**Two-armed humanoid upper body for the lab table**

**Who and why**
- Robot-learning groups and universities record a person's two-handed movements and replay them.
- They need human-like arms, hands and a head on a table, at a price a teaching lab can pay.

**Volume and cost**
- 30 robots a year.
- Parts and making: 3,000 EUR, without computer and power supplies.

**Arms**
- Reach from shoulder to fingertip: at least 600 mm.
- Shoulders 550 to 750 mm above the table and 300 to 400 mm apart.
- Raise forwards to 120° and sideways to 90°; bend the elbow to 100°.
- Shoulder and elbow: no-load speed at least 250°/s.
- Lift 0.2 kg in each hand, briefly, at full reach.

**Hands and head**
- Four fingers and an opposed thumb. Each finger bends at the knuckle and beyond it independently.
- Hold round things 40 mm across.
- The head turns 50° each way, nods 20° each way, and gives the operator a view with depth.

**Fitting in**
- Screwed to a table; the stand covers at most 320 × 150 mm, leads apart.
- At most 9 kg with its stand, so one person can carry it.
- Each side has a 12 V, 50 A and a 6 V, 25 A bench supply. Data goes by USB to the lab's computer.
- Dry indoor air, 15 to 30 °C.

**Safety and upkeep**
- One stop button takes power off every joint motor; data stays alive.
- Worn parts of the hand are changed in the lab with hand tools, with the arm on its stand.

**Maker**
- A small robot firm with CNC mills, a lathe, laser cutting, a press brake, several kinds of 3D printer and an electronics bench. Outside suppliers do moulding, casting, circuit boards, tube work and finishing.

## Design

**What a straight arm weighs on its shoulder**

The hardest case is a straight, level arm with something in the hand. I make the links 250 mm from shoulder to elbow, 248 mm to the wrist and 24 mm between the two wrist axes. The middle fingertip lies 174 mm beyond that, so the reach is 696 mm. I budget 1.31 kg beyond the shoulder's swing axis, centred 0.296 m out: 1.31 × 9.81 × 0.296 = 3.8 N m. The load sits 574 mm out and adds 0.2 × 9.81 × 0.574 = 1.1 N m. That makes 4.9 N m, and every gram in the hand counts against it.

An arm gets seven axes: shoulder pitch, shoulder swing, upper-arm roll, elbow, forearm roll and two at the wrist. A hand needs sixteen motors and the head two, so there are 48 in all. If everything else were free, 3,000 EUR would leave 62 EUR a motor. That rules out industrial gearmotors. I use small bus servos, each with its gears, driver and position sensor inside.

**Two tubes, not one**

A single central column needs a crossbeam that overhangs 174 mm to each shoulder centre. Two tubes 164 mm apart cut that to 92 mm and leave the middle free for the neck. They are stainless, 50 mm across with a 1.5 mm wall. When a pitch servo stalls it puts 8.3 N m on its tube: 8,300 / 2,690 mm³ = 3 MPa, and a lean of about 0.07 mm at the socket's lower edge, from the tube alone; the printed foot's give is still to be worked out. The same section in PETG, about a hundred times softer, would lean about 7 mm. Each tube stands on a solid printed foot 116 mm across, and the arm's supply and data cables rise inside it.

A split socket clamps the top 100 mm of each tube. It also holds the shoulder housing and the circuit boards. A bridge joins the two sockets at the back and carries the neck.

**Drives at the joints, and one that is short**

Pitch has the large servo, 2.8 N m rated and 8.3 at stall, so it lifts the loaded arm forwards. Swing, upper-arm roll and elbow have a medium servo, 1.6 rated and 4.9 at stall. The swing can therefore at best balance the loaded arm, with nothing over to lift it.

I look at two cures. A 2:1 stage drops the swing from 450 to 225°/s, below the brief's 250. A 1.5:1 stage would be fast enough, but puts another axle and more backlash in each shoulder. The large servo reaches 44.5 mm below the axis, and the hub of the roll joint begins at 37.5 mm, so the shoulder would grow. I keep the compact joint, and the controller lifts loads forwards. With pitch at 90° the swing's axis stands upright, so the loaded arm puts 4.9 × cos 90° = 0 N m on it, and the swing can carry the load round to the side at full reach. Straight up at the side it lifts only the empty arm.

Elbow and upper-arm roll see up to an estimated 2.1 N m, above their rating and below stall. Forearm roll and wrist need about 0.4 N m and get a lighter servo, 1.0 rated and 2.9 at stall. Head pan and tilt use the medium servo. One kilogram of head, 60 mm forward, asks at most 0.6 N m.

The roll servos should carry torque only. Each turns a printed hub in two thin ring bearings, 30 × 37 × 4 mm. In the upper arm they stand 20 mm apart. The loaded arm still bends with about 4 N m there, which is 200 N on each ring. Pitch has one double-row bearing, 40 × 52 × 10 mm. Printed seats scatter too much for a press fit, so seats and journals leave 0.35 mm on the diameter for epoxy.

**Sixteen motors for one hand**

All sixteen in the palm would add two more rows of 23 mm cases. All sixteen in the forearm would send seventeen tendons across two wrist axes, through an opening of 28 × 18 mm. I split them. Ten in the palm work the knuckles and the thumb's base; six in the forearm bend the outer joints through 2 mm liners.

Two tendons pull each finger at its knuckle. Wound together they bend the finger; wound against each other they spread it. Elastic cords open the fingers. At rated torque a tendon pulls 70 / 4.9 = 14 N. Two of them on a 10.4 mm lever, less 50 N mm of elastic, leave about 247 N mm, or 6 N at 40 mm from the knuckle joint. Four fingers should hold a 2 N object, but the grip depends on friction and needs a test.

The wrist servos also sit back in the forearm and pull cords. Moving two 55 g servos 140 mm back from the wrist saves 0.15 N m at the shoulder and keeps the wrist slim.

**Sixty-seven shapes, thirty robots**

There are 67 different plastic shapes. If one mould costs 3,000 EUR, it adds 100 EUR to each robot of the first year, for one shape. So I print them all in filament. Most links are two shells that close round their servos, and most shells print with the parting face down. Holes that locate horns, pins and dowels are drilled or reamed in jigs.

Most of what the shoulder swings is ASA: it is lighter than PETG or PLA and bears the servos' heat. The long upper-arm halves lie flat on the printer and would tend to warp in ASA, so they are PETG, as are the sockets and shoulder housings. Cool, lightly loaded pieces such as the mask and neck block are PLA. Skins are 1.2 mm between the ribs of forearm and palm. The wrist's pins are turned from 7075 aluminium.

**Leads through turning joints**

Three 3 mm trunks run down each arm, with soldered taps to servos on the way. Where they cross a roll joint they pass through curved slots. A lug meets a hard stop 2° beyond the range, before the leads reach a slot's end. At the shoulder the trunks hang in loops with plugs. The hand's 6 V pair is fitted the other way round, so it cannot be joined to a 12 V one.

The left side also feeds the head. Its 12 V servos draw 12 + 8.1 + 8 + 8 = 36 A if all stall, within the 50 A supply. A hand's sixteen draw 10 A of 25. Each trunk has its own fuse.

**Building and mending**

Assembly runs from the fingers inward: hand, forearm, elbow, upper arm, shoulder. With the bridge already on the sockets, each finished arm is laid in, and a cap with two screws closes over it. Neck and head follow.

Nine windows in the palm cover lie over spool screws, so knuckle tendons are tightened with the cover on. A forearm hatch opens the other six spools, and two windows reach the wrist drums.

**Check against the brief**

- Cost: not costed; parts, printing and assembly must be priced before release. Bus servos, direct drive and printing without moulds serve it.
- Reach: met, 696 mm.
- Shoulders: met, 645 mm high and 348 mm apart.
- Ranges: met, 135° forwards, 100° sideways, 120° at the elbow. With pitch at 0° the swing holds a level arm only empty and briefly.
- Speed: met as no-load speeds, 300°/s at pitch and 450°/s at swing, upper-arm roll and elbow. Lifting the arm's own weight is slower.
- 0.2 kg at full reach: the joints lift it forwards and carry it round to the side, briefly, on estimated masses; the grip is to be tested. Straight up at the side the swing has no margin, so loads must go round by the front. That stays open: if the buyer needs this lift too, the swing must get the 1.5:1 stage or a larger servo.
- Fingers: four and an opposed thumb. Separate bending is met for a free finger; knuckle and outer joints have separate drives, and the outer ones curl at 3 N in their tendon, while the knuckle holds to over 6 N. In a hard grip the outer joints' tendon bends the knuckle too; I have yet to ask the buyer whether it may. If not, the fingers' liners must run on past the knuckle joint, as the thumb's do. The two outer joints bend together.
- 40 mm objects: to be tested.
- Head: met, 60° and 25° each way, with a stereo camera on a 60 mm base.
- Footprint: met, 280 × 116 mm over the feet, each with four 5.5 mm holes for table screws; the stop button stands apart on its lead.
- Mass: 7.5 kg by budget, to be weighed.
- Supplies and USB: met. If all its servos stall, the left 12 V plug carries 36 A. That is 6 A above the rating of an XT60, and a jam can outlast its peak and overheat it. So both sides have an XT90, rated at 40 A continuously. Its socket must come in the box, for a supply lead of at least 4 mm²; it isn't in the parts list yet.
- Stop: one contact for each side opens the 12 V and 6 V relays and leaves USB and the two cooling fans alive; to be tested.
- Hand repair: provided for by windows and hatch; to be tried in a lab.
- Indoor use: dry air suits the materials; the servos' heat at 30 °C is to be tested.

Some weak spots remain. For long holds the pitch servo carries a straight empty arm only to 47° from hanging, and the swing to 25°; the controller must watch servo heat. No joint has a brake, so the arms sink when power goes, also at the stop button. Shoulders and elbows need brakes before release, unless the buyer, when asked, allows the sinking. A straight hanging arm is 51 mm longer than the shoulder is high, so the controller must keep the hands off the table. Shoulder pitch and head pan have no hard stops, only the servos' angle limits; stops must be added to both. A full stall of the nod servo, 4.9 N m, could break a head link. The controller must therefore limit it to 1.6 N m, which loads the link a third as much and is still over twice the 0.6 N m that the head asks. The drive isn't set to that yet, and the link's strength there is to be calculated.

design.py (build123d, millimetres) builds the pieces and their assembly, and ends with product, the parts list, where each made piece names the folder of its shop programs. Part 1 of 5:

FILE: design.py
"""HOPE Jr: printed two-arm upper body with tendon hands, on a twin-tube stand.

Stand, girdle and neck are drawn in the robot's frame: X forward, Y to its left, Z up.
Each link of a limb has X along the limb and its origin on the joint that moves it.
The left side is drawn; the right is its mirror image in XZ.
Rows of a lofted skin are (x, y0, y1, z0, z1, fullness).
"""
import functools
import math

from build123d import *


# ---- Skeleton
SHOULDER_Z, SHOULDER_Y = 645, 174
UPPER_ARM, FOREARM, WRIST = 250, 248, 24
HOUSING_SEAM, CAP_SEAM, ELBOW_SEAM = 130, 56, 51
ROLL_OFFSET = 6  # the forearm's axis passes behind the elbow's
UPPER_TURN = 90  # the elbow's axis stands across the swing's
PAN_AT, PAN_LEAN = (20, 0, 790), 31
TILT_AT, MASK_UPRIGHT = (80, 3, 0), -22
ARM_AXES = {  # range from a hanging arm
    "shoulder pitch": (-45, 135), "shoulder swing": (0, 100), "upper arm roll": (-80, 80), "elbow": (0, 120),
    "forearm roll": (-90, 90), "wrist sideways": (-25, 25), "wrist pitch": (-60, 60)}
SPREAD_RANGE, BEND_RANGE, THUMB_RANGE = (-15, 15), (0, 90), (0, 70)
PAN_RANGE, TILT_RANGE = (-60, 60), (-25, 25)

ARM_POSE = {"left": (51, 26, -16, 13, -10, 7, -6), "right": (37, 17, -22, 0, 62, 3, 7)}
FINGER_POSE = {
    "left": {"index": (10, 25, 14), "middle": (9, 12, 11), "ring": (6, 23, 15), "little": (3, 17, 14)},
    "right": {"index": (0, 35, 60), "middle": (2, 30, 55), "ring": (2, 25, 52), "little": (2, 25, 50)}}
THUMB_POSE = {"left": (62, 45, 20, 20), "right": (25, 0, 12, 40)}
HEAD_POSE = (22, 4)

# ---- Walls and clearances
WALL, THIN_WALL, SKIN_WALL = 2.4, 1.6, 1.2  # the last between the ribs of forearm and palm, where each gram counts at the shoulder
PLAY = 0.15  # round a part in its pocket
GAP = 0.4  # between links that move on each other
RUN = 0.3  # on the diameter of a pin that turns in a print
BOND = 0.3  # on the diameter of a seat that is glued
PIN_PRESS = 0.01  # pin holes are reamed this much under size; the pins hold by their spring, grooves or knurl, 0.15 over it
SQUEEZE = 0.06  # servo cases, hub heads and a journal's crush ribs are this much wider than what takes them
BED = 0.35  # on the diameter of a bearing's seat and journal: the print's scatter lies within it, and epoxy fills the rest
LEAD_IN = 0.5
OVERRUN = 2  # degrees from the end of a range to its hard stop
FAR = 300
LEAD_D, LEAD_WAY, CORE_D = 3, 8, 1.5  # a trunk of three twisted cores, the hole for three trunks, and one 1 mm2 core in thin-wall ETFE
TAP_D, LEAD_SLIT, PLUG_WAY = 2, 3.6, 12  # a thin three-core lead, the slit through which a trunk is laid in, and a hole that passes a servo's plug
TENDON_D, TENDON_WAY, KNOT_WAY = 0.6, 1.6, 1  # a tendon's stopper knot does not pass the smaller hole
LINER_D, LINER_WAY, LINER_SEAT = 2, 2.6, 2.1  # the liners are glued into their seats
CORD_D, CORD_WAY = 1.2, 1.8
STOUT_ELASTIC, THIN_ELASTIC = 1.5, 0.8  # polyurethane cords; stretched by a third they pull 6.2 and 1.8 N

# ---- Screws: standard, thread, length, head across, head high; horn and centre screws go in with thread locker
SCREWS = {
    "Shell screw": ("TAPPING", 2.9, 13, 5.5, 2.4), "Fan screw": ("TAPPING", 2.9, 19, 5.5, 2.4),
    "Cover screw": ("TAPPING", 2.2, 9.5, 4.2, 1.8), "Panel screw": ("TAPPING", 2.2, 9.5, 4.2, 1.8), "Board screw": ("TAPPING", 2.2, 6.5, 4.2, 1.8),
    "Cord screw": ("TAPPING", 2.2, 6.5, 4.2, 1.8), "Horn screw": ("ISO7380", 3, 8, 5.7, 1.65),
    "Centre screw": ("ISO7045", 2, 5, 4, 1.6), "Case screw": ("ISO7045", 2, 8, 4, 1.6), "Socket screw": ("ISO4762", 3, 22, 5.5, 3),
    "Clamp screw": ("ISO4762", 4, 25, 7, 4), "Bridge screw": ("ISO4762", 4, 35, 7, 4),
    "Neck bolt": ("ISO4762", 4, 75, 7, 4), "Foot screw": ("TAPPING", 2.9, 9.5, 5.5, 2.4), "Drum screw": ("ISO7380", 3, 10, 5.7, 1.65)}
SHELL_GRIP, COVER_GRIP, HORN_GRIP, CASE_GRIP = 4.5, 3, 4.5, 3.5
HORN_HOLE = 3.1  # drilled in a jig: the horn screws drive by their shanks, not by friction
DOWEL, DOWEL_HOLE = (2, 6), 2.1  # two of them line up the halves of a link
BOSSES = {"Shell screw": (6.4, 9), "Cover screw": (5, 8)}  # across, round the thread and round the head
NUTS = {3: (5.5, 2.4, 4), 4: (7, 3.2, 5)}  # lock nuts: across flats, height of the hexagon and over the insert
INSERT_LENGTH = {2: 4, 4: 8}

# ---- Servos: output on Z, case along +X
SERVO_X, SERVO_W, SERVO_H, SERVO_CORNER = (-10.1, 35.1), 24.7, 35, 2
HORN_D, HORN_T, HORN_FACE, HORN_CIRCLE = 20, 4, 20, 14
HORN_PILOT, HORN_PILOT_H = 6, 1.2
SOCKET_X, SOCKET_Y, SOCKET_SIZE = 29, 5.2, (5, 9.6, 4)  # three-pole keyed sockets in the idler's face
CASE_HOLES, TAPPED_DEPTH = [(32.7, -10.25), (32.7, 10.25)], 5  # M2, in the horn's face
LARGE_X, LARGE_W, LARGE_H, LARGE_CORNER = (-17.5, 44.5), 34, 47, 3
LARGE_HORN_D, LARGE_HORN_Z, LARGE_CIRCLE = 30, (-2, 3), 20
MICRO_X, MICRO_W, MICRO_H, MICRO_BOSS = (-6.1, 16.9), 12, 21, (11.6, 4)
MICRO_SOCKET, MICRO_PLUG = (3.4, 5), (15.2, 0, -18.5)  # the socket lies across the lower rear edge
SPLINE_D, SPLINE_TOP, SPLINE_FLAT = 4.8, 7, 1.9  # the spline is drawn as a shaft with a flat
MICRO_HUB, MICRO_ARMS = 6.8, (3.4, 11)
SPOOL_Z, GROOVE_Z = (4.3, 8.5), (4.3, 7.3)
# Outside and core. Of a micro servo's 300 deg, a knuckle tendon's 18.4 mm take 215 deg, and a flexor's 26.2 mm to a full fist 263 deg.
REELS = {"Knuckle spool": (11.4, 9.2), "Flexor spool": (13, 10.8), "Wrist drum": (22.4, 19)}
DRUM_H, DRUM_GROOVES = 6.5, (1.4, 4.35)  # a groove for each of a drum's two cords
DRUM_ROOT, DRUM_MOUTH = (-0.5, 0.35), (-0.8, 1.55)  # flanks of a groove, from the middle of its cord
DRUM_TAILS = (5.2, -6.6)  # where the two cords' holes come out on the drum's face
LEVERS = {  # mean arm of the tendon about its joint; a finger's curl is that of both outer joints together
    "spread": 4.3, "bend": 10.4, "curl": 11.3, "thumb swing": 5.3, "thumb curl": 6, "thumb tip": 5.4, "sideways": 17.7, "pitch": 8.4}

# ---- Ring bearings (bore, outside, wide, thickness of a ring) and hubs, measured from the joint's seam
ROLL_BEARING, PITCH_BEARING = (30, 37, 4, 1.2), (40, 52, 10, 2.2)  # 6706, and 3808 with two rows
RING_SHOULDER = 1.5  # on the diameter, in thicknesses of a ring
ROLL_HUB = dict(bearing=ROLL_BEARING, circle=HORN_CIRCLE, disc=HORN_D, key=22, head=-14.5, neck=-11.2, journal=-8, rings=(-5.5, 1.5), horn=3.5, end=5.5)
ARM_HUB = ROLL_HUB | dict(head=-18.5, neck=-13, rings=(-5.5, 14.5), horn=16.5, end=18.5)  # a level arm puts 200 N on each ring, which bears 950
PITCH_HUB = dict(bearing=PITCH_BEARING, circle=LARGE_CIRCLE, disc=LARGE_HORN_D, key=28, head=-5.5, neck=-1, journal=4.2, rings=(4.5,), horn=13.5, end=16)
FOREARM_HUB = ROLL_HUB | dict(rings=(-5.5, 4.5), horn=6.5, end=8.5)  # 150 N on each ring with the payload
HUBS = {"Roll hub": ROLL_HUB, "Arm hub": ARM_HUB, "Forearm hub": FOREARM_HUB}
CRUSH_RIBS, CRUSH_RIB_D = 6, 2  # they centre an inner ring while its epoxy sets
COLLAR_D, COLLAR_L, ROLL_PLUG_ROOM = 47, 7.3, (8, 33, 6)
GALLERY_D, GALLERY_L, LEAD_SLOT_W = 60, 8, 5.6  # the leads pass round the collar in here, and on through a curved slot
GALLERY_R = (COLLAR_D + GALLERY_D) / 4
ROLL_LUG_R, ROLL_LUG_W, ROLL_STOP_W = 27.5, 16, 15  # a lug on the collar meets a stop in the gallery before the trunks reach a slot's end; widths in degrees
ROLL_LUGS = {"upper arm roll": 60, "forearm roll": -15}  # from Y toward Z, on the side away from the trunks

# ---- Stand
TUBE_D, TUBE_WALL, TUBE_Y, TUBE_TOP = 50, 1.5, 82, 580
FOOT_D, FOOT_T, FOOT_CIRCLE, FOOT_HOLE = 116, 9, 90, 5.5
SPIGOT_H, SPIGOT_BORE, SPIGOT_PLAY, CROSS_SCREW_Z, CROSS_HOLE = 80, 26, 0.8, 40, 3.2
SPIGOT_RELIEF = (2, 1.6)  # radius and depth of the undercut that rounds the spigot's root
FOOT_GROOVE, FOOT_FLARE = (24.4, 5), 7  # cable way under the flange, and chamfer of the bore
SUPPLY_D, SIGNAL_D, CABLE_GRIP_X, CABLE_SQUEEZE = 4.5, 3.5, (48, 54), 0.9  # one 4 mm2 silicone core; a rib presses the cables on the table

# ---- Girdle; rows run up Z
SOCKET_Z = (480, 595)
SOCKET_OUTER = [(480, 27, 40, 2), (482, 30, 43, 2), (487, 31, 44, 2), (540, 30, 44, 2), (585, 28, 44, 2), (592, 26, 42, 2), (595, 22, 38, 2)]  # z, half width, half depth, fullness
SOCKET_INNER = [(480, 27, 40, 2), (482, 30, 43, 2), (487, 32, 44, 2), (521, 44, 44, 2), (556, 66, 44, 2.1), (580, 77, 44, 2.4), (596, 80, 42.5, 3), (612, 80, 40, 3.5)]
SOCKET_GAP, SOCKET_GRIP = 1, 8  # the gap stays open, so the ten screws clamp the tube
NUT_RELIEF_D, NUT_RELIEF_Y = 6, (64, 61, 55, 45, 35)
SOCKET_SCREWS = [(x, 488 + 22 * k) for x in (-34, 34) for k in range(5)]
CLAMP_R, CLAMP_Y, CLAMP_EDGE, CLAMP_FOOT, CLAMP_GAP = 43, (0.2, 63.6), 20, 602, 2
CLAMP_HAUNCH = (28, 30)  # high, and its lean in degrees
CLAMP_SCREWS, CLAMP_GRIP = [(-29, 49), (29, 49)], 18
BAY_R, BAY_WALL, BAY_FLOOR = 39, 42, 598  # room for the boards
LID_SCREWS, LID_BOSS = [(x, 5) for x in (-38.2, 38.2)], (34.3, 10)  # boss: from x, to y
WELL, DUCT = ((-22, 22), (17, 53), (579, 598)), ((-15, 15), (40, 90), (583, 591))
THROAT_D, THROAT_EDGE = 40, 2.4  # a rounded lip covers the tube's sawn rim, so the cables bear on plastic only
SOCKET_LEAD_WAY = [(-12, 48, 586), (-32, 70, 586), (-48, 82, 584)]
NECK_KEY, NECK_FLANGE, NECK_FLANGE_Y, NECK_BORE = 36, 42, (45, 49), 26  # housing's square neck
BRIDGE_W, BRIDGE_T, BRIDGE_Z, BRIDGE_STEP = 84, 8, (604, 635), 1.5
LUG_AT, LUG_R, LUG_T, LUG_HEEL = (-65, 652), 17.5, 15, -73
BRIDGE_SCREWS, BRIDGE_SEAT, NECK_BOLT_Y = [(34.5, 612), (34.5, 627)], -71, (35.5, -33)
BRIDGE_BOSS = ((-CLAMP_R, -32.5), (29.5, BAY_WALL), (BAY_FLOOR, 633))  # round the inserts, inside the bay

# ---- Boards
BOARD_T, GUIDE = 1.6, 2  # board and tray slide down between guides, and the bay lid keeps them there
POWER_BOARD, POWER_BOARD_AT, POWER_NOTCH = (62, 68), (0, 38.5, 633), (16, 18)  # the notch passes the leads to the shoulder housing
POWER_PLUGS = {  # middles of the board's sockets, and of the pads of its two supply leads
    "upper arm": (-24.3, 18), "forearm": (-13, 18), "pitch": (13, 18), "head": (24.3, 18), "hand": (24.3, -9),
    "sensor": (-20, 29), "data": (20, 29), "stop": (1.5, 12), "12 V": (-11, -30), "6 V": (16, -30.5)}
INLETS = {"12 V": (12, 3.75), "6 V": (6, 2.15)}  # pitch and size of the holes that those leads are soldered into
TRAY, TRAY_AT = (76, 44.8, 2.5), (0, 14.5, 621.4)
ADAPTER, ADAPTER_HOLES, ADAPTER_X = (33, 42), [(-14, -18.5), (14, -18.5), (-14, 18.5), (14, 18.5)], 17
POST_D, POST_H = 5.6, 4
SUPPLY_PLUG, HAND_PLUG, USB_PLUG = (35, 21, 11), (16, 10, 5.2), (32, 14, 7)
STOP_BOX, STOP_COLLAR, STOP_HEAD, STOP_AT = (68, 53), (29.5, 64), (40, 19, 92), (-350, 0, 0)  # behind the robot, out of the arms' sweep

# ---- Shoulder housing: X outward, Y down, Z to the back
HOUSING_ROWS = [
    (64, -24, 47, -25, 25, (2.6, 3.6)), (68, -28, 49, -30, 30, (2.5, 3.5)), (80, -35, 49, -37, 37, (2.2, 3.1)),
    (97, -42, 49, -42, 42, (2, 2.8)), (114, -45, 49, -44, 44, (2, 2.6)), (129.6, -44, 44, -44, 44, (2, 2))]
PLENUM_X, PLENUM_ROOF = (76, 107), 25  # the fan's air passes round the servo
HOUSING_SCREWS = [(119, -32), (119, 33), (72, -22.3)]
HOUSING_DOWELS = [(119, 40), (55, -15.5)]
FAN_S, FAN_T, FAN_PITCH, FAN_BORE, FAN_HUB, FAN_BLADES = 30, 10, 24, 27.6, 16, 7
FAN_AT, FAN_PAD = (97, -2, 34), 36
GUARD_S, GUARD_T, GUARD_BAR, GUARD_HUB, GUARD_CORNER = 33, 2, 3.4, 11, 2.5
HOUSING_WAY, SENSOR_LEAD_HOLE = [(61, -6, 7), (64, -7, 14), (68, -7, 20.5), (79, -7, 21)], (99, 22)
VENTS, VENT = [(92, y) for y in (-14, -7, 0, 7, 14)], (22, 3)

# ---- Yoke and shoulder cap: X down the arm, Y inward, Z to the back
YOKE_ROWS = [(0.4, 43), (10, 44), (24, 42), (34, 40), (46, 38.5), (58, 35), (68, 31)]  # from the seam, radius
CHEEK_R, HOOD_Y, ARMPIT_Y, BALL_ROOM = 22, 15, 31.6, 38.5
TONGUE_HALF = HORN_FACE - GAP
YOKE_BOSSES, YOKE_FRONT, SHOULDER_SENSOR_Z = [(43.4, 45), (37, 55)], 39, 52
YOKE_HUB_D, YOKE_EYE = 47, 24
YOKE_SCREWS = [(-27, 34), (26, 37.5)]
KEY_FLOOR, KEY_HALF, KEY_WEB = -36.5, 5, (10, 3)  # the key dovetails the yoke's halves together
DOVETAIL, DOVETAILS_Y = (3.4, 5.4, 5), (20.5, 29.5, 38.5)  # at the neck, at the end, long
CAP_ROWS = [
    (-36.5, -5, 3, -4, 4, 2), (-34, -14, 12, -13, 13, 2), (-28, -24, 22, -23, 23, 2), (-16, -33, 31, -33, 33, 2), (0, -37, 34, -37, 37, 2),
    (22, -38, 30.5, -39, 37, 2.2), (41, -37, 30.5, -39, 35, 2.3), (49, -36, 32.5, -39, 34, 2.3), (56, -35, 33, -39, 33, 2.3)]
CAP_WALL = 1.8
CROWN_SEAM_X, SEAM_W = -17, 0.6  # the seam across the crown is a groove
CAP_SCREWS = [(-24, -10), (-14, 20), (8, -29), (34, -23), (40, 20)]
SHOULDER_PAD_Z, ELBOW_PAD_Z, PAD_START = 32, 31, 16
PLUG_ROOM = ((25, 36), (-12, 12), (17, 25))  # over the hinge servo's sockets
HINGE_VENT = ((24.4, 35), (-6, 6), (-50, -17))  # opens that servo's case to the air
CAP_WAYS = [((24.8, 34.8), (18.5, 50), (11, 50)), ((25, 34.8), (0, 20), (11, 25))]  # the trunks are laid in from the back, along the armpit
CAP_LEAD_Y, CAP_LEAD_Z, CAP_TAP_Z, CAP_LEAD_SLOT = 25.3, 30, 14, (-26, 26)

# ---- Joint sensors and their brackets
SENSOR_D, SENSOR_H, SENSOR_LUG = 24, 12, (3, 8, 6)
SENSOR_SHAFT, SENSOR_FLAT, SENSOR_TOP = 6, 1.5, 18
BRACKET_Z, BRACKET_X = (14, 20), (24, 42)  # arm above the sensor's seat; foot along the limb
BRACKET_SCREWS, BRACKET_FOOT_W = [(37.5, -11.5), (37.5, 11.5)], 31
SHOULDER_BRACKET_R, SHOULDER_POST = 17, (7, 9, 7)  # post: thick, half width, lean
ELBOW_BRACKET_R, ELBOW_BRACKET_W = 7, 18

# ---- Upper arm: Y to the back, Z outward
UPPER_ROWS = [
    (56.4, -39, 33, -33, 35, 2.3), (71, -41, 35, -34, 35, 2.3), (88, -42, 39, -35, 36, 2.3), (120, -39, 44, -35, 36, 2.3),
    (150, -32, 44, -33, 34, 2.3), (178, -23, 41, -30, 31, 2.5), (205, -17, 36, -28, 28, 2.8), (230, -18, 31, -27, 27, 3.2), (256, -21, 27, -27, 27, 3.2)]
UPPER_ROOM_X, UPPER_CRADLE = (59.4, 217, 240), ((72.5, 112), (-50, 12.5), (-14.5, 14.5))
UPPER_SCREWS = [(64.4, -23.5), (64.4, 23.5), (87, 31), (128, -27), (161, -18.5), (161, 33), (213, -7), (213, 25)]
UPPER_VENT = (113.5, -20, 37, 3)  # x, z, long, wide: behind the roll servo
UPPER_DOWELS = [(64.4, -32), (213, -12.5)]
PANEL_FRONT = [(50, -24), (84, -27), (116, -25), (154, -16), (191, -8), (238, -5)]
PANEL_BACK = [(238, 18), (198, 26), (154, 31), (114, 30), (85, 26), (70, 22), (50, 22)]
PANEL_FLOOR = [(45, 26), (62, 26), (80, 22), (80, 16), (196, 16), (204, 21.5), (229.5, 21.5)]
PANEL_SCREWS, PANEL_SEAT, PANEL_END_SCREW = [(86, -16), (86, 16)], 32, (209, 9)
ELBOW_BOSSES, ELBOW_SENSOR_Z = [(44, 28), (35, 30.5)], 27
UPPER_LEAD_PORT = ((171, 193), (-40, -12), (-17, -6))
UPPER_LEAD_SLOT, FOREARM_LEAD_SLOT = (-160, -20), (110, 300)  # the trunks slide in these, and in the cap's, through the whole roll
ELBOW_SENSOR_WAY = [(212, 0, 15), (222, 0, 23), (230, 0, 25)]
PANEL_END_R = 26.5

# ---- Elbow block
ELBOW_ROWS = [(-10, -20, 29, -25, 25, 2.8), (2, -24, 35, -28, 28, 2.7), (16, -26, 40, -31, 31, 2.5), (33, -26.5, 43.5, -33, 33, 2.4), (51, -26.5, 44.5, -33.5, 33.5, 2.3)]
ELBOW_TONGUE_R, ELBOW_WEDGE = 25, (-36, 97)
ELBOW_SCREWS = [(-16.6, 9), (-11, -17), (30, 33), (35, -17)]
ELBOW_RIBS = [((-30, -12), (5.4, 13)), ((-30, -7.4), (-30, -12)), ((26.4, 33.6), (33, 50))]  # they tie the screws' bosses to the walls
ELBOW_HOLE_AT, ELBOW_HOLE_D = (36.5, 31.5), 2.5
ELBOW_WAYS = [((39.5, 49), (-50, -17.5), (-17, -6)), ((30, 45), (-9.5, 1.5), (18, 25))]  # port on the parting face, and way for the servo's plug
ELBOW_POCKETS = [((36.9, 41), (-7, 19), (-30, -11)), ((36.9, 41), (3, 8.5), (11, 28)), ((35.7, 41), (14.6, 25), (13, 27)),
                 ((25, 34.5), (-12, 12), (24, 29))]  # beside the hub's head and over the servo's plug

# ---- Forearm: Y to the little finger, Z to the back of the hand
FOREARM_ROWS = [
    (51.4, -32.5, 38.5, -33.5, 33.5, 2.3), (64, -32, 38.5, -33, 33, 2.5), (92, -29, 38.3, -31.5, 31.5, 3), (112, -28, 35.5, -30.5, 30.5, 3.3),
    (141, -26, 32.5, -25, 29.5, 3.4), (165, -25.5, 28.5, -23, 25, 3.5), (200, -26, 27, -21, 21.5, 3.6), (238, -26, 26, -19, 19, 4)]
FOREARM_ROOM_X = (53, 219)
WRIST_SERVOS = {"sideways": (107.5, -9, 4), "pitch": (107.5, -9 + SERVO_W, 1.5)}  # stepped, so that their cords pass each other
BANK_X, BANK_Y, BANK_Z = (161.2, 185.8, 210.4), 10.4, -5  # outputs of the six micro servos
BANK_USE = {"index": (0, -1, -6.4), "middle": (0, 1, -4.2), "thumb tip": (1, -1, -8.6), "ring": (1, 1, 4.2), "thumb curl": (2, -1, -10.8), "little": (2, 1, 6.4)}  # row, side, y in the wrist
FOREARM_FILL = [  # cradles and ribs
    ((58.2, 97.3), (-11.9, 50), (-14, 14)), ((50, 60), (0, 50), (-6, 9)), ((50, 67), (-23.8, 0), (-8, 3)), ((92, 145), (-50, 50), (-1.6, 2.4)), ((120, 121.6), (-50, 50), (0, 50)),
    ((139.5, 141.5), (-50, 50), (-50, 0)), ((143, 225), (-18.2, 18.2), (0, 4)), *[((x, x + THIN_WALL), (-18.2, 18.2), (0, 50)) for x in (163, 177, 202)]]
BANK_CHANNEL = ((140, 226), (-3, 3), (-2, 40))
CRADLE_WINDOW = ((65, 90), (-5, 29), (-15, 15))  # lets the roll servo's heat out
COVER_WINDOWS = [(78, 12, 24, 28), (129, 3, 11, 32)]  # they air the servos from the palm side: x, y, long, wide
FORK_POCKETS = [((227.5, 236.2), (14.8, 24), (-7, 5.2)), ((218, 226.2), (14.6, 20.6), (10.5, 15.5))]  # in each cheek of the forearm's end
FOREARM_WINDOWS = [(151, 1, 20, 21), (96, 22, 19, 16), (90, -18.5, 22, 9), (190, -10.5, 17, 13), (190, 10.5, 17, 13)]  # x, y, long, wide
FOREARM_SLOTS = (174, 20.5, 56, 2.6)
CORD_SLOT_X, CORD_SLOT_W = (220.5, 231), 3  # the sideways cords show in these, beside the wrist plate
FOREARM_SCREWS = [(63, -21), (149, -20), (149, 22), (105, 31.6), (223.5, -16.6), (223.5, 16.6), (53.2, 22.3)]
FOREARM_DOWELS = [(54.2, 31), (223, -22.3)]
HATCH_X, HATCH_Z, HATCH_SCREWS = (143.5, 217.4), -12, [(193, -19.5), (193, 19.5)]  # over the spools
FOREARM_SIGHT_HOLES = [(66, 28, 5), (131, 1, 2.5)]
FEED_SCREW, FEED_BOSS = (203, 0, 21), (7, 16)  # the palm's feed is tied to this screw; boss: across, and its lower end
WRIST_WINDOW_X, WRIST_WINDOW_HALF = 209, 13
FOREARM_RIB_NOTCH, CORD_GUIDE_X = ((119, 124), (-4, 11), (19, 40)), 140.5
EYELET = (1.8, 3.6, 5, 3)  # bore, shank, flange, length of the shank; where a wrist cord turns sharply
WINDOW_FLOOR, COMB_HALF, COMB_DEPTH = 15.5, 11, -14.5
COMB_X, COMB_HOLES = (218.5, 225), [(2, -8.2), (2.8, -11.8), (7.6, -10.6)]  # liner seats by servo row
WRIST_CORDS = {  # from the drum straight to the guide in the rib, to the bulkhead and through it; the inner groove's cord is second
    "pitch": [[(CORD_GUIDE_X, 3, -20.4), (218.5, 0, 3.6), (225, 0, 4.4)], [(CORD_GUIDE_X, -2.5, -20.4), (218.5, 0, -4), (225, 0, -4)]],
    "sideways": [[(CORD_GUIDE_X, -17.6, -17), (218.5, -20.2, 8), (238, -20.2, 8)], [(CORD_GUIDE_X, 18.6, -18.8), (218.5, 20.2, 8), (238, 20.2, 8)]]}
EYELETS = [WRIST_CORDS["pitch"][0][0], WRIST_CORDS["sideways"][1][0]]
DRUM_TURN = {"sideways": 90, "pitch": -90}  # on its horn: each cord wraps about half a turn, and the wrist's range winds up to 50 deg on or off
KEEPERS = {"sideways": (130, 270), "pitch": (50, 245)}  # between these angles a wall of the cover shuts the drum's grooves

# ---- Wrist
PLATE_Z, PLATE_T, PLATE_X, PLATE_HALF = 15, 3.5, (-20, -3, 7), 21
PLATE_SCALLOP = (14, 4)  # radius and depth, between the ears for the screws
PLATE_SCREWS = [(-14.5, -16.6), (-14.5, 16.6)]
LINK_HALF, LINK_OPENING, LINK_RING_X, LINK_R = 20, (14, 9), (2, 14), 8
LINK_TOP = PLATE_Z - RUN
LINK_POCKETS = [((4.4, 17), (-17.6, 17.6), (-6, 2.5)), ((6.5, 15), (-12, 12), (-12, 12))]  # inside the cheeks and the bars
LINK_SCREWS, LINK_CORD_AT = [(10.5, -16.5), (10.5, 16.5)], (2, 18, 8)
LINK_KNOT, LINK_KNOT_D, LINK_TAIL_X = (15, 5.6), 4, 13  # the sideways cords are knotted in a cross hole of each cheek
WRIST_PIN_D, WRIST_PIN_KNURL = 4, (1, 5)  # the knurl runs from and to so far under the head
SIDE_PIN_L, SIDE_PIN_HEAD = 10.5, (7, 2.6)  # the head runs in the wrist plate
PIN_EYE_D, PIN_EYE_Z = 1.8, 7  # the pitch cords cross the sideways axis in these eyes, and so keep their length
PITCH_PIN_L, PITCH_PIN_HEAD, PITCH_PIN_SEAT = 16, (7, 1.5), 30.2
PULLER_THREAD = (2, 1.6, 4, 6)  # in the pitch pin's head: thread, tap drill and their depths
PULLEY_R, PULLEY_W, PULLEY_CORE = 9, 4.4, 7.8
PULLEY_SCREW_X, PULLEY_NECK = 5.6, 6.8
PULLEY_HUB, PULLEY_KNOT_D, PULLEY_WAY_LEAN = (14.6, 6.4), 5.6, 14  # the pitch cords are knotted in the pulley's bore

# ---- Palm
PALM_ROWS = [(-14, -30, 30, -11, 11, 3), (-8, -36, 36, -15, 15, 3.5), (3, -39, 39, -19, 18, 4.6), (16, -40.5, 40.5, -19.8, 18.6, 5),
             (57, -41, 41, -19.8, 18, 5), (66, -40, 40, -19, 16, 5)]
PALM_NOTCH_X, PALM_SPLIT = 9, -9.5
PALM_FRONT = PALM_ROWS[-1][0]
PALM_ROW_X, PALM_PITCH, PALM_SERVO_Z = (17.3, 55.3), 13.6, -6.5
PALM_ROOM = ((11, 62.5), (-33.3, 33.3), (-17.4, -5))
PALM_FLOOR_POCKET = ((23.5, 49), (-16, 24), (-18.3, -17))
PALM_LEAD_GROOVE = ((8, 31), (7.6, 11.6), (14, 17.1))
PALM_LEAD_SLOT = ((8, 12), PALM_LEAD_GROOVE[1], (-10, 17.1))  # the feed is laid in here, and bends down inside it, clear of the wrist link
PALM_SCREWS, PALM_BOSS = [(x, y) for x in (24, 48) for y in (-36.2, 36.2)], (12, 10)
PALM_LEAD_NOTCH = 9  # the leads are laid in through a notch in each rib
PALM_BAYS, PALM_BAY_Z = [(13.2, 28.8), (30.4, 42.2), (43.8, 59.4)], -3  # hollow from this height up to the skin; the servos rest on the ribs between
PALM_FRONT_POCKET = ((61, 64.2), (-33.3, 33.3), (1.5, 9.5))
SPOOL_WINDOW_D = 8  # in the cover, over each centre screw that the thumb leaves free
RIDGE_R, RIDGE_Z = (6, 8.8), (12.4, 12.3)
HORN_MOUTH = (-11.5, -28.6, 28.6, -9.6, 9.6, 3, 3)
PALM_BLOCK_HALF, PALM_GUSSET_Z, PIN_BOSS_D = 34.7, 8, 10.6
FINGER_Z = 4
FINGERS = {"index": (71.5, -30), "middle": (75, -10), "ring": (74, 10), "little": (71.5, 30)}
KNUCKLE_SERVOS = {"index": ((1, -2), (1, -1)), "middle": ((1, 0), (0, 0)), "ring": ((0, 1), (1, 1)), "little": ((0, 2), (1, 2)), "thumb": ((0, -2), (0, -1))}  # row, column
TENDON_Z, LINER_Z, LINER_SEAT_Z, TENDON_SPAN = -12.9, -16.2, -15.3, 4.8
GUIDE_MOUTHS = {  # y and z inside the front wall: a taut knuckle tendon runs straight to its own, clear of the other spools
    "index": [(-31.8, TENDON_Z), (-24, TENDON_Z)], "middle": [(-11.8, TENDON_Z), (-7.6, -14.4)],
    "ring": [(6.8, TENDON_Z), (14.8, TENDON_Z)], "little": [(20.1, TENDON_Z), (31.8, TENDON_Z)]}
TENDON_POST_AT, TENDON_POST_D, TENDON_POST_TOP = (60.8, 22.1), 2.6, -11  # the little finger's rear tendon turns round it
TENDON_POST_WEB = (21.6, 24.1)  # between these y a web ties the post to the front wall
LINER_PORT = ((8, 12), (3.5, 15), (-16, -8))
THUMB_AT, THUMB_TILT, THUMB_REST = (17.3, -27.2, -29), 30, 10
THUMB_GUIDES = {"out": (17.5, -35.7), "in": (12.1, -20.4), "bend": (28.5, -20.4)}  # holes in the cover for the swing cord's two ends and the bend tendon
THUMB_GUIDE_Z = (-19.8, PALM_SERVO_Z - (sum(GROOVE_Z) + TENDON_D) / 2)  # their inner lips are level with the spools' grooves, so the cords wind on square
THUMB_GUIDE_LIP, THUMB_GUIDE_POSTS = 1.2, {"in": 4.8, "bend": 8}  # radius of the lips; across the two posts
THUMB_GUIDE_NOTCH = ((15, 20), (-36, -33), (THUMB_GUIDE_Z[1], 0))  # the third hole lies behind the side wall
THUMB_ROOT = ((4, 21), (-45, -24), (-25, THUMB_GUIDE_Z[1]))  # the cover is solid here, under the thumb's rear lug and round that hole
GRIP_AT = (52, 0, -42)  # middle of a 45 mm can between fingers, thumb and palm
SWING_SPOOL_TURN = -57  # with the thumb swung out; the slit then stays between the places where the two ends leave

# ---- Fingers
FINGER_W, FINGER_T, FINGER_EDGE = 13, 12, 3
PROXIMAL, MIDDLE, FINGERTIP, METACARPAL, THUMB_MIDDLE = 40, 25, 22, 45, 32
KNUCKLE, KNUCKLE_Z, KNUCKLE_R, KNUCKLE_LUG = 12, (-4, 7), 5, 4
JOINT_W, JOINT_R, JOINT_PLAY, FORK = 6, 4.6, 0.25, 5.2
FINGER_PIN_D, FINGER_PIN_L, KNUCKLE_PIN_D, KNUCKLE_PIN_L = 2.5, 12, 3, 18
PUNCH_HOLE = 2.4  # over each knuckle pin
HEEL = 6.5  # a straight outer joint stands with its heel on the shoulder before it
# A digit's first segment lays its long heels flat on the knuckle's wings, 6.2 behind the pin.
# 15 N on the tip of a finger, or of the thumb, make 12 or 14 MPa there, and 15 or 17 MPa under the pin.
LONG_HEEL, WING_X = 7.6, (1, 7.1)
SHEAVE_R, SHEAVE_W, SHEAVE_WEB = 3.6, 4.2, (2.2, 6.4)  # the channel in a finger's tongues, for its ligaments
LIGAMENT_Y, LIGAMENT_R, LIGAMENT_WAY = 1.6, SHEAVE_R + TENDON_D / 2, 1.2
LIGAMENT_LEAN = math.degrees(math.asin(2 * LIGAMENT_R / MIDDLE))
TIP_SCREWS, TIP_SEAT_Z = [(8.2, -3.2), (8.2, 3.2)], 5.2
FLEXOR_Z, ANCHOR_X, ANCHOR_Y = -4, 10, 3.8
BACK_POCKET, UNDER_KNUCKLE = (15.5, 4.8, -2), (4, -12.6)  # pocket: from x, half width, floor
POCKET_END = 2  # its wall toward the next joint
ELASTIC_ANCHOR_Z, TIP_TENDON_WAY = 16, [(4.5, 0, -3.4), (22, 0, 2.4)]
ELASTIC_GROOVE, ELASTIC_SCREW_X = (1.8, 1.6), 11.5
ELASTIC_KNOT_D, ELASTIC_KNOT_X = 4, -5  # pocket for the knot, under the hood
THUMB_CORD_HOLE, THUMB_CORD_SCREW, THUMB_ELASTIC_X = (5, 1.5), (3.8, -2), 7.8  # in the knuckle
BANDS, BAND_SECTION = (4.6, 2.6), (8, 1.3)
LINER_LUG, LINER_LUG_AT = ((18, 24), (-3.8, 3.8), (-9.6, -5.4)), (1.5, -7.3)  # under the thumb
TIP_R, TIP_INSERT_X, GUIDE_PIN, GUIDE_PIN_AT = 4, 14, (1.5, 10), (8.5, -3.4)

# ---- Neck: outlines as (x, z)
STRUT_T, STRUT_BAR, STRUT_CORNER = 14, 2.4, 0.6
STRUT_FRONT, STRUT_BACK = [(27, 697.5), (17, 720), (15, 764)], [(-9, 764), (-31, 716), (-76, 663)]
STRUT_EYE_R, STRUT_HEEL, STRUT_TOE = 16, (-50, 678.3), (27, 695.3)
STRUT_WINDOW = [(23.5, 698), (14, 719), (12, 744), (4, 749), (-12, 749), (-28, 715), (-51, 681.5)]
STRUT_BARS = [((13, 742), (-29, 718)), ((15, 720), (-42, 695)), ((15, 720), (-14, 748)), ((8, 693), (-24, 724)), ((25, 697), (-6, 711)), ((6, 693), (-30, 701)), ((-30, 683), (-34, 708))]
SPACER_D = 16
SPACER_L = (BRIDGE_W - 2 * LUG_T - 2 * STRUT_T) / 3
NECK_BLOCK, NECK_BLOCK_W = [(-18, 753), (-16, 766), (-1, 790), (31, 771.6), (20.5, 753)], 43
NECK_SCREW_AT, NECK_WAY_IN, NECK_LID_X, NECK_LID_SCREWS = (-14, 759), (-0.2, 0, -1), -21, [(-16, -16.5), (-16, 16.5)]

# ---- Head: X up, Y forward, Z to the left
PAN_D, PAN_L, PAN_NOSE = 68, 53, ((0, 38), (-18, 18))
PAN_ROOM = (10, 48, 62, 23)  # from, to, across, half width
PAN_SCREWS = [(16, -22), (42, -22), (48.5, 22)]
PAN_DOWELS = [(3, 28), (50.5, -29)]
PAN_RIM_HOLES, PAN_RIM_HOLE = (30.5, 165, 30, 3), (2.5, 4)  # in the underside: radius, first angle, step, number; across and deep
PAN_LEAD_HOLE = (10, 25.5)
PAN_PLUG_ROOMS = [((38, 45), (20, 31), (14, 21)), ((46, 56), (-6, 16), (17, 27))]
TILT_POST_R = 19
MASK_ROWS = [
    (-125, 28, 48, -8, 8, 2), (-121, 14, 56, -17, 17, 2), (-108, -10, 63, -28, 28, 2), (-85, -30, 68, -39, 39, 2), (-62, -36, 75, -51, 51, 2.1),
    (-38, -40, 80, -60, 60, 2.3), (-16, -38, 76, -60, 60, 2.1), (6, -40, 82, -64, 64, 2.2), (26, -41, 82, -64, 64, 2.2),
    (51, -34, 72, -56, 56, 2.1), (70, -20, 54, -41, 41, 2), (80, -4, 36, -24, 24, 2), (83, 6, 26, -10, 10, 2)]
MASK_RIM = [(92, 10), (20, 18), (-30, 20), (-75, 14), (-92, 17), (-130, 43)]
VISOR = ((10, 40), (56, 92), (-42, 42))
NOSE_ROWS = [(-68, 62, 74, -9, 9, 2), (-64, 60, 84, -15, 15, 2), (-58, 60, 88, -14, 14, 2), (-36, 60, 85, -9, 9, 2), (-10, 60, 75, -6, 6, 2)]
LIPS = [(-79, 61, 5, 11, 19), (-88, 59, 5, 11, 16)]  # x, y, half sizes
CAMERA, CAMERA_FLOOR, CAMERA_HOLES = (74, 18, 8), 83, [(-12, 0), (12, 0)]
LENS, LENS_BASE = (12, 2), 60
RIB_Z = (17, 19.6)
RIB = [(90, 13), (24, 18), (14, 26), (-12, 26), (-30, 100), (90, 100)]
CROWN_TAB = ((73, 84), (8, 17), (-19, 19))
HEAD_LINK_R, TEMPLE_POST, TEMPLE_Z, TEMPLE_SEAT = 13, ((-10, 10), (24, 38)), 56, 60.5

# ---- Free runs of the leads
PLUG_X, HAND_PLUG_Y, USB_PLUG_Y = 110, -16, (22, 42)  # the plugs lie on the table
FOOT_LANES = (6.4, 10)  # the thin cables on each side of the two supply cores
STOP_LEAD = [(-255, 13, 2), (-120, 13, 2), (0, 12, 2), (66, 16, 2), (92, 42, 2), (82, 67, 2)]
PLUG_REACH = (6, 21.5)  # a lead rises from its socket between these heights over the board's underside
BOARD_LEADS = {  # and goes on round these corners, clear of the tall relay and of the tray
    "upper arm": [(-12, 6, 21.5), (7.5, 5, 21.5), (7.5, -26, 21)], "forearm": [(11, 8, 21.5), (11, -26, 21)], "hand": [(14.5, -28, 21)],
    "pitch": [(-4.5, 21, 21.5), (-4.5, 21, 0)], "sensor": [(2, 28, 21.5), (4, 21.5, 0)], "head": [(16, 26, 27)], "data": [], "stop": [(30, 6, 21.5), (23, -28, 13)]}
SOCKET_LEAD = [(-2, 34, 588), *SOCKET_LEAD_WAY]
SHOULDER_PLUG, SHOULDER_PLUG_PITCH = (19, 11.6, 5.2), 6.5  # each hangs on its trunk
SHOULDER_PLUG_AT = {"left": ((-50, 144, 595), -25), "right": ((-52, 168, 495), 35)}  # middle of the three, and their heading
SHOULDER_LOOP = {  # before and after the plugs; each loop reaches round the yoke at full pitch
    "left": ([(-62, 85, 592), (-68, 92, 605), (-72, 110, 603), (-82, 140, 582), (-79, 155, 587)], [(-18, 141, 589), (-4, 157, 585)]),
    "right": ([(-60, 96, 574), (-72, 122, 528), (-75, 146, 503)], [(-28, 180, 507), (-29, 172, 543), (-22, 161, 580)])}
SENSOR_LOOP = {"left": [(99, 30, 52), (108, 50, 55), (126, 58, 56), (140, 37, 58)],  # each reaches round the yoke at full pitch
               "right": [(112, 22, 54), (146, 21, 64), (174, 20, 68), (192, 29, 57), (197, 32, 44), (191, 17, 47), (179, 10, 55), (169, 11, 60)]}
UPPER_TRUNK = [(84, 11, -23), (104, 12, -22.5), (125, 9, -21), (150, -4, -15), (170, -13.5, -11.5)]  # a bow that pays out as the arm rolls
ELBOW_LOOP = ([(184, -22, -10.5), (202, -26, -13), (222, -24, -26), (244, -19, -36)],  # it crosses the inner cheek and folds to that side, clear of the stops
              [(12, -23, -34), (26, -31, -24), (37.5, -32, -14.5), (43.7, -23.6, -12)])
FOREARM_TRUNK = [(96, -1, 26), (112, 5, 25), (124, 6, 25)]  # over the wrist servos
ELBOW_LEAD_ANGLE, FOREARM_LEAD_R = 205, 24.5  # where the trunks cross the forearm's seam, and the radius of their loop behind it
LINER_RISE = (9, 3.5)  # x and z from a liner's seat in the comb to the foot of its arch
LINER_ARCH = [(-3, 5), (8, 7.3), (18, 3.5)]  # x and z in the wrist link: the slack for the wrist's range
THUMB_LINER = [(2, -10, -8), (1, -11, -29)], [(4, -17, -1)], [(6, -3, -8)]  # on palm, knuckle and metacarpal
OUTER_LINER = [(28, 7), (37, 14), (42, 21.5), (48, 28)]  # index and little finger: across the palm in one sweep, between the rows of spools
PALM_FEED = ([(150, 0, 14), (158, 0, 17), (184, 0, 16), (202, 0, 12.5), (212, 1, 11), (222, 6, 11), (231, 10, 6)], [(-8, -4), (4, -5), (14, -4)],
             [(0, -2), (7, 3), (9.3, 11.8), (10.6, 15), (13.8, 16.2), (22, 16.1), (32, 16.1), (36, 13)])  # in forearm, wrist link and palm
NECK_LEAD = [(7, 4, 667), (0, 0, 682), (0, 0, 694), (10, 0, 732), (28, 4, 748), (38, 24, 762)]
CROWN_LOOP = [(2, -2, 46), (16, 19, 49), (31, 27, 48), (57, 26, 35), (73, 10, 24), (48, -7, 23)]
TEMPLE_LOOP = [(8, -8, 43), (16, 14, 45), (21, 30, 47), (22, 41, 37), (21, 31, 27), (17, 9, 35), (5, -13, 34)]
HEAD_USB_LOOP = [(25, 60, 0), (26, 22, 0), (24, -8, 0)]
HEAD_USB_DROP = [(-17, -24, 790), (-22, -24, 758), (-35, -12, 727), (-40, 0, 708), (-50, 0, 680), (-52, 0, 648), (-63, 0, 635), (-84, 0, 596), (-112, 0, 538), (-146, 0, 473), (-154, 0, 361), (-164, 0, 288), (-170, 0, 60), (-190, 0, 9), (-220, 0, 3.5)]


# ======== Features
ADD, CUT, KEEP = Mode.ADD, Mode.SUBTRACT, Mode.INTERSECT
UP, DOWN = (Align.CENTER, Align.CENTER, Align.MIN), (Align.CENTER, Align.CENTER, Align.MAX)
X, Y, Z = Vector(1, 0, 0), Vector(0, 1, 0), Vector(0, 0, 1)
ALL = (-FAR, FAR)
UPRIGHT = Plane((0, 0, 0), x_dir=Z, z_dir=-X)


def at(origin, out=Z, along=None):
    """A place whose Z points out and whose X points along."""
    return Location(Plane(origin, x_dir=along, z_dir=out))


def both(half):
    return -half, half


def polar(radius, angle, centre=(0, 0)):
    return centre[0] + radius * math.cos(math.radians(angle)), centre[1] + radius * math.sin(math.radians(angle))


def slab(x, y, z, mode=ADD):
    with Locations((sum(x) / 2, sum(y) / 2, sum(z) / 2)):
        Box(abs(x[1] - x[0]), abs(y[1] - y[0]), abs(z[1] - z[0]), mode=mode)


def stock():
    """A plain block in which a link's seats, pockets and holes are cut before its skin is trimmed to them."""
    slab((-FAR / 4, FAR - 10), both(FAR / 4), both(FAR / 4))


def rod(d, start, end, mode=ADD):
    run = Vector(end) - Vector(start)
    with Locations(at(start, run)):
        Cylinder(d / 2, run.length, align=UP, mode=mode)

def rod_x(d, x, mode=ADD, y=0, z=0):
    rod(d, (x[0], y, z), (x[1], y, z), mode)


def rod_y(d, y, mode=ADD, x=0, z=0):
    rod(d, (x, y[0], z), (x, y[1], z), mode)


def rod_z(d, z, mode=ADD, spots=((0, 0),)):
    with Locations(*[(x, y, min(z)) for x, y in spots]):
        Cylinder(d / 2, abs(z[1] - z[0]), align=UP, mode=mode)


def tunnel(d, points):
    """A way for a lead or a cord; its legs overlap at the bends."""
    for a, b in zip(points, points[1:]):
        past = (Vector(b) - Vector(a)).normalized() * d / 4
        rod(d, Vector(a) - past, Vector(b) + past, CUT)


def rounded_block(x, y, z, radius):
    with BuildPart() as block:
        with BuildSketch(Plane.XY.offset(z[0])):
            with Locations((sum(x) / 2, sum(y) / 2)):
                RectangleRounded(x[1] - x[0], y[1] - y[0], radius)
        extrude(amount=z[1] - z[0])
    return block.part


def turned(profile):
    """A solid about Z from (radius, z) corners."""
    with BuildPart() as solid:
        with BuildSketch(Plane.XZ):
            Polygon(*profile, align=None)
        revolve(axis=Axis.Z)
    return solid.part


def sector(centre, first, last):
    with BuildPart() as wedge:
        with BuildSketch():
            Polygon(centre, *[polar(FAR / 3, first + (last - first) * k / 6, centre) for k in range(7)], align=None)
        extrude(amount=FAR, both=True)
    return wedge.part


def arc_block(x, radii, first, wide):
    """A part of a ring about X; its angles run from Y toward Z."""
    with BuildPart() as block:
        with BuildSketch(Plane.XY.rotated((first, 0, 0))), Locations((x[0], radii[0])):
            Rectangle(x[1] - x[0], radii[1] - radii[0], align=Align.MIN)
        revolve(axis=Axis.X, revolution_arc=wide)
    return block.part


def clearance(kind):
    return HORN_HOLE if kind in ("Horn screw", "Drum screw") else SCREWS[kind][1] + GAP


def pilot(kind):
    standard, d = SCREWS[kind][:2]
    return round(0.78 * d, 1) if standard == "TAPPING" else clearance(kind)


def counterbore(kind):
    return SCREWS[kind][3] + 0.7


def screw_holes(kind, seats, grip, sunk=60):
    """At each seat a counterbore, a clearance hole through the grip, and a pilot for a tapping screw."""
    standard, _, length = SCREWS[kind][:3]
    clear, bore = clearance(kind) / 2, counterbore(kind) / 2
    profile = [(0, sunk), (bore, sunk), (bore, 0)] if sunk else [(0, 0)]
    profile += [(clear, 0), (clear, -grip - LEAD_IN / 2)]
    if standard == "TAPPING":
        profile += [(pilot(kind) / 2, -grip - LEAD_IN), (pilot(kind) / 2, -length - 1)]
    tool = turned(profile + [(0, profile[-1][1])])
    with Locations(*seats):
        add(tool, mode=CUT)


def insert_holes(d, seats, screw_reach):
    tool = turned([(0, 0), ((d + 1) / 2, 0), ((d + 1) / 2, -INSERT_LENGTH[d]), ((d + GAP) / 2, -INSERT_LENGTH[d]), ((d + GAP) / 2, -screw_reach), (0, -screw_reach)])
    with Locations(*seats):
        add(tool, mode=CUT)


def nut_pockets(d, seats):
    """A hexagon that holds the nut, at the bottom of a round hole."""
    flats, high, _ = NUTS[d]
    with BuildPart() as pocket:
        with BuildSketch():
            RegularPolygon(flats / 2 + PLAY, 6, major_radius=False)
        extrude(amount=high + 1)
        add(turned([(0, high), (flats / 2, high), (0.62 * flats, high + 1), (0.62 * flats, TUBE_Y), (0, TUBE_Y)]))
    with Locations(*seats):
        add(pocket.part, mode=CUT)


def screw_bosses(kind, seats, grip):
    """Pillars from wall to wall of a hollow link."""
    thread, head = (d / 2 for d in BOSSES[kind])
    pillar = turned([(0, -FAR / 4), (thread, -FAR / 4), (thread, -grip), (head, -grip), (head, FAR / 4), (0, FAR / 4)])
    with Locations(*seats):
        add(pillar)


def dowel_holes(spots):
    """The dowels are pressed into reamed holes of the half above the parting face, and slide into drilled holes of the other."""
    d, length = DOWEL
    rod_z(d - PIN_PRESS, (0, length / 2), CUT, spots)
    rod_z(DOWEL_HOLE, (-length / 2 - RUN, 0), CUT, spots)


def seats_z(spots, z, way=1):
    return [at((x, y, z), Z * way, X) for x, y in spots]


def horn_spots(circle=HORN_CIRCLE, centre=(0, 0)):
    return [polar(circle / 2, 45 + 90 * k, centre) for k in range(4)]


def section(x, y0, y1, z0, z1, low, high):
    """A rounded outline across X; low and high are its fullness on either side of Y: 2 is an ellipse, 6 nearly square."""
    count, points = 24, []
    for k in range(count):
        c, s = polar(1, 360 * (k + 0.5) / count)
        n = high if c > 0 else low
        r = (abs(c) ** n + abs(s) ** n) ** (-1 / n) / 2
        points.append(Vector(x, (y0 + y1) / 2 + (y1 - y0) * r * c, (z0 + z1) / 2 + (z1 - z0) * r * s))
    return Wire([Edge.make_spline(points, periodic=True, parameters=list(range(count + 1)))])


def even(rows, count=18):
    """Rows at even steps, on curves that pass through the given ones and never overshoot them."""
    flat = [(*r[:5], *(r[5] if isinstance(r[5], tuple) else (r[5], r[5]))) for r in rows]
    steps = [math.hypot(b[0] - a[0], max(abs(v - u) for u, v in zip(a[1:5], b[1:5]))) for a, b in zip(flat, flat[1:])]
    rates = [[(v - u) / h for u, v in zip(a, b)] for a, b, h in zip(flat, flat[1:], steps)]
    slopes = [rates[0], *([2 * p * q / (p + q) if p * q > 0 else 0 for p, q in zip(a, b)] for a, b in zip(rates, rates[1:])), rates[-1]]
    out = []
    for i in range(count):
        s, k = i * sum(steps) / (count - 1), 0
        while k < len(steps) - 1 and s > steps[k]:
            s, k = s - steps[k], k + 1
        t, h = s / steps[k], steps[k]
        out.append([(1 + 2 * t) * (1 - t) ** 2 * a + t * (1 - t) ** 2 * h * p + t * t * (3 - 2 * t) * b + t * t * (t - 1) * h * q
                    for a, b, p, q in zip(flat[k], flat[k + 1], slopes[k], slopes[k + 1])])
    return out


def skin(rows, wall=0, plane=Plane.XY, count=18):
    """A smooth solid along X through the rows; with a wall, the room inside it."""
    rows = even(rows, count)
    near = [(rows[max(k - 1, 0)], rows[min(k + 1, count - 1)]) for k in range(count)]
    rows = [(r[0], *(r[i] + wall * math.hypot(1, (b[i] - a[i]) / (b[0] - a[0])) * (1 if i % 2 else -1) for i in range(1, 5)), *r[5:])
            for r, (a, b) in zip(rows, near)]
    return Solid.make_loft([plane * section(*r) for r in rows])


def part_of(whole, z):
    """What lies between two heights of a link that is parted for assembly."""
    with BuildPart() as piece:
        add(whole)
        slab((-FAR, 2 * FAR), ALL, z, KEEP)
    return piece.part


def mirrored(left):
    with BuildPart() as right:
        add(left)
        mirror(about=Plane.XZ, mode=Mode.REPLACE)
    return right.part


def lead_in(x, y, parting, size=LEAD_IN):
    """Chamfers the mouth of a seat on both sides of the parting face."""
    with BuildPart() as mouth:
        slab((x[0] - size, x[1] + size), (y[0] - size, y[1] + size), (parting - 1.1, parting + 1.1))
        chamfer(mouth.edges().filter_by(Plane.XY), 1)
    add(mouth.part, mode=CUT)


def pockets(places, x, width, z, parting, mouth=LEAD_IN):
    with BuildPart(mode=Mode.PRIVATE) as room:
        slab((x[0] - PLAY, x[1] + PLAY), both(width / 2), z)
    with Locations(*places):
        add(room.part, mode=CUT)
    for place in places:
        span = (place * room.part).bounding_box()
        lead_in((span.min.X, span.max.X), (span.min.Y, span.max.Y), parting, mouth)


def servo_pockets(*places, parting=0, end_play=0):
    pockets(places, SERVO_X, SERVO_W - SQUEEZE, both(SERVO_H / 2 + end_play), parting)
    with Locations(*places):
        Cylinder(HORN_D / 2 + 0.6, 2 * (HORN_FACE + HORN_PILOT_H + GAP), mode=CUT)


def roll_servo_place(seam, way, sizes):
    """The roll servo stands along the limb, its horn toward the link before and its case toward way."""
    return at((seam + sizes["horn"] + HORN_FACE, 0, 0), -X, way)


def collar(seam):
    rod_x(COLLAR_D, (seam - COLLAR_L, seam + 2))


def roll_lug(x, joint):
    add(arc_block(x, (COLLAR_D / 2 - 1, ROLL_LUG_R), ROLL_LUGS[joint] - ROLL_LUG_W / 2, ROLL_LUG_W))


def roll_stops(seam, offset, joint, turn=0):
    """The two hard stops in a gallery; the link that rolls has its frame turned against the block's."""
    low, high = (ROLL_LUGS[joint] + turn + limit for limit in ARM_AXES[joint])
    reach = ROLL_LUG_W / 2 + OVERRUN
    along, radii = (seam - GALLERY_L - 1, seam + 1), (COLLAR_D / 2 + 2 * GAP, GALLERY_D)
    return [Pos(0, offset, 0) * arc_block(along, radii, first, ROLL_STOP_W) for first in (low - reach - ROLL_STOP_W, high + reach)]


def sleeve(seam, sizes):
    """The collar's continuation inside a hollow link, round the second bearing."""
    rod_x(ROLL_BEARING[1] + 2 * WALL, (seam, seam + sizes["end"] + LEAD_IN + WALL))


def ring_seats(seam, sizes, way=1):
    """A bore for the hub, with a groove for each outer ring. The rings are bedded in epoxy as the halves are screwed together, and so set in line
    with the servo, without play or pinch; they bond to the half with the dowels, and the other is waxed, so that it comes off again."""
    _, outside, wide, ring = sizes["bearing"]
    for x, before in zip(sizes["rings"], (0, BED / 2)):  # the first ring stops on its shoulder
        groove = sorted((seam + way * (x - before), seam + way * (x + wide + BED)))
        rod_x(outside + BED, groove, CUT)
        lead_in(groove, both(outside / 2), 0)
    rod_x(outside - RING_SHOULDER * ring, (seam - way * GALLERY_L, seam + way * (sizes["end"] + LEAD_IN)), CUT)


def roll_seat(seam, way, sizes=ROLL_HUB):
    """Bearing seats and servo pocket in the collar of a link that rolls."""
    place = roll_servo_place(seam, way, sizes)
    ring_seats(seam, sizes)
    servo_pockets(place, end_play=PLAY)  # the pair of bearings carries pull and bending, and the servo only torque
    with Locations(place * Pos(SOCKET_X, 0, -SERVO_H / 2)):
        Box(*ROLL_PLUG_ROOM, align=DOWN, mode=CUT)


def lead_slot(seam, span):
    """Curved slot in the wall on either side of a lead gallery."""
    with BuildPart() as slot:
        with BuildSketch(Plane.YZ.offset(seam)):
            with BuildLine(mode=Mode.PRIVATE):
                middle = CenterArc((0, 0), GALLERY_R, span[0], span[1] - span[0])
            SlotArc(middle, LEAD_SLOT_W)
        extrude(amount=GALLERY_L / 2, dir=X)
    add(slot.part, mode=CUT)


def hub_slot(place, sizes=ROLL_HUB):
    """T-slot for a hub's square neck and head; the place has X toward the servo."""
    key = both(sizes["key"] / 2)
    with BuildPart() as slot:
        slab((sizes["head"], sizes["journal"] + GAP), key, key)
        slab((sizes["head"], sizes["neck"]), both(sizes["bearing"][0] / 2), key)
    with Locations(place):
        add(slot.part, mode=CUT)


def case_seats():
    return seats_z(CASE_HOLES, -SERVO_H / 2 - CASE_GRIP, -1)
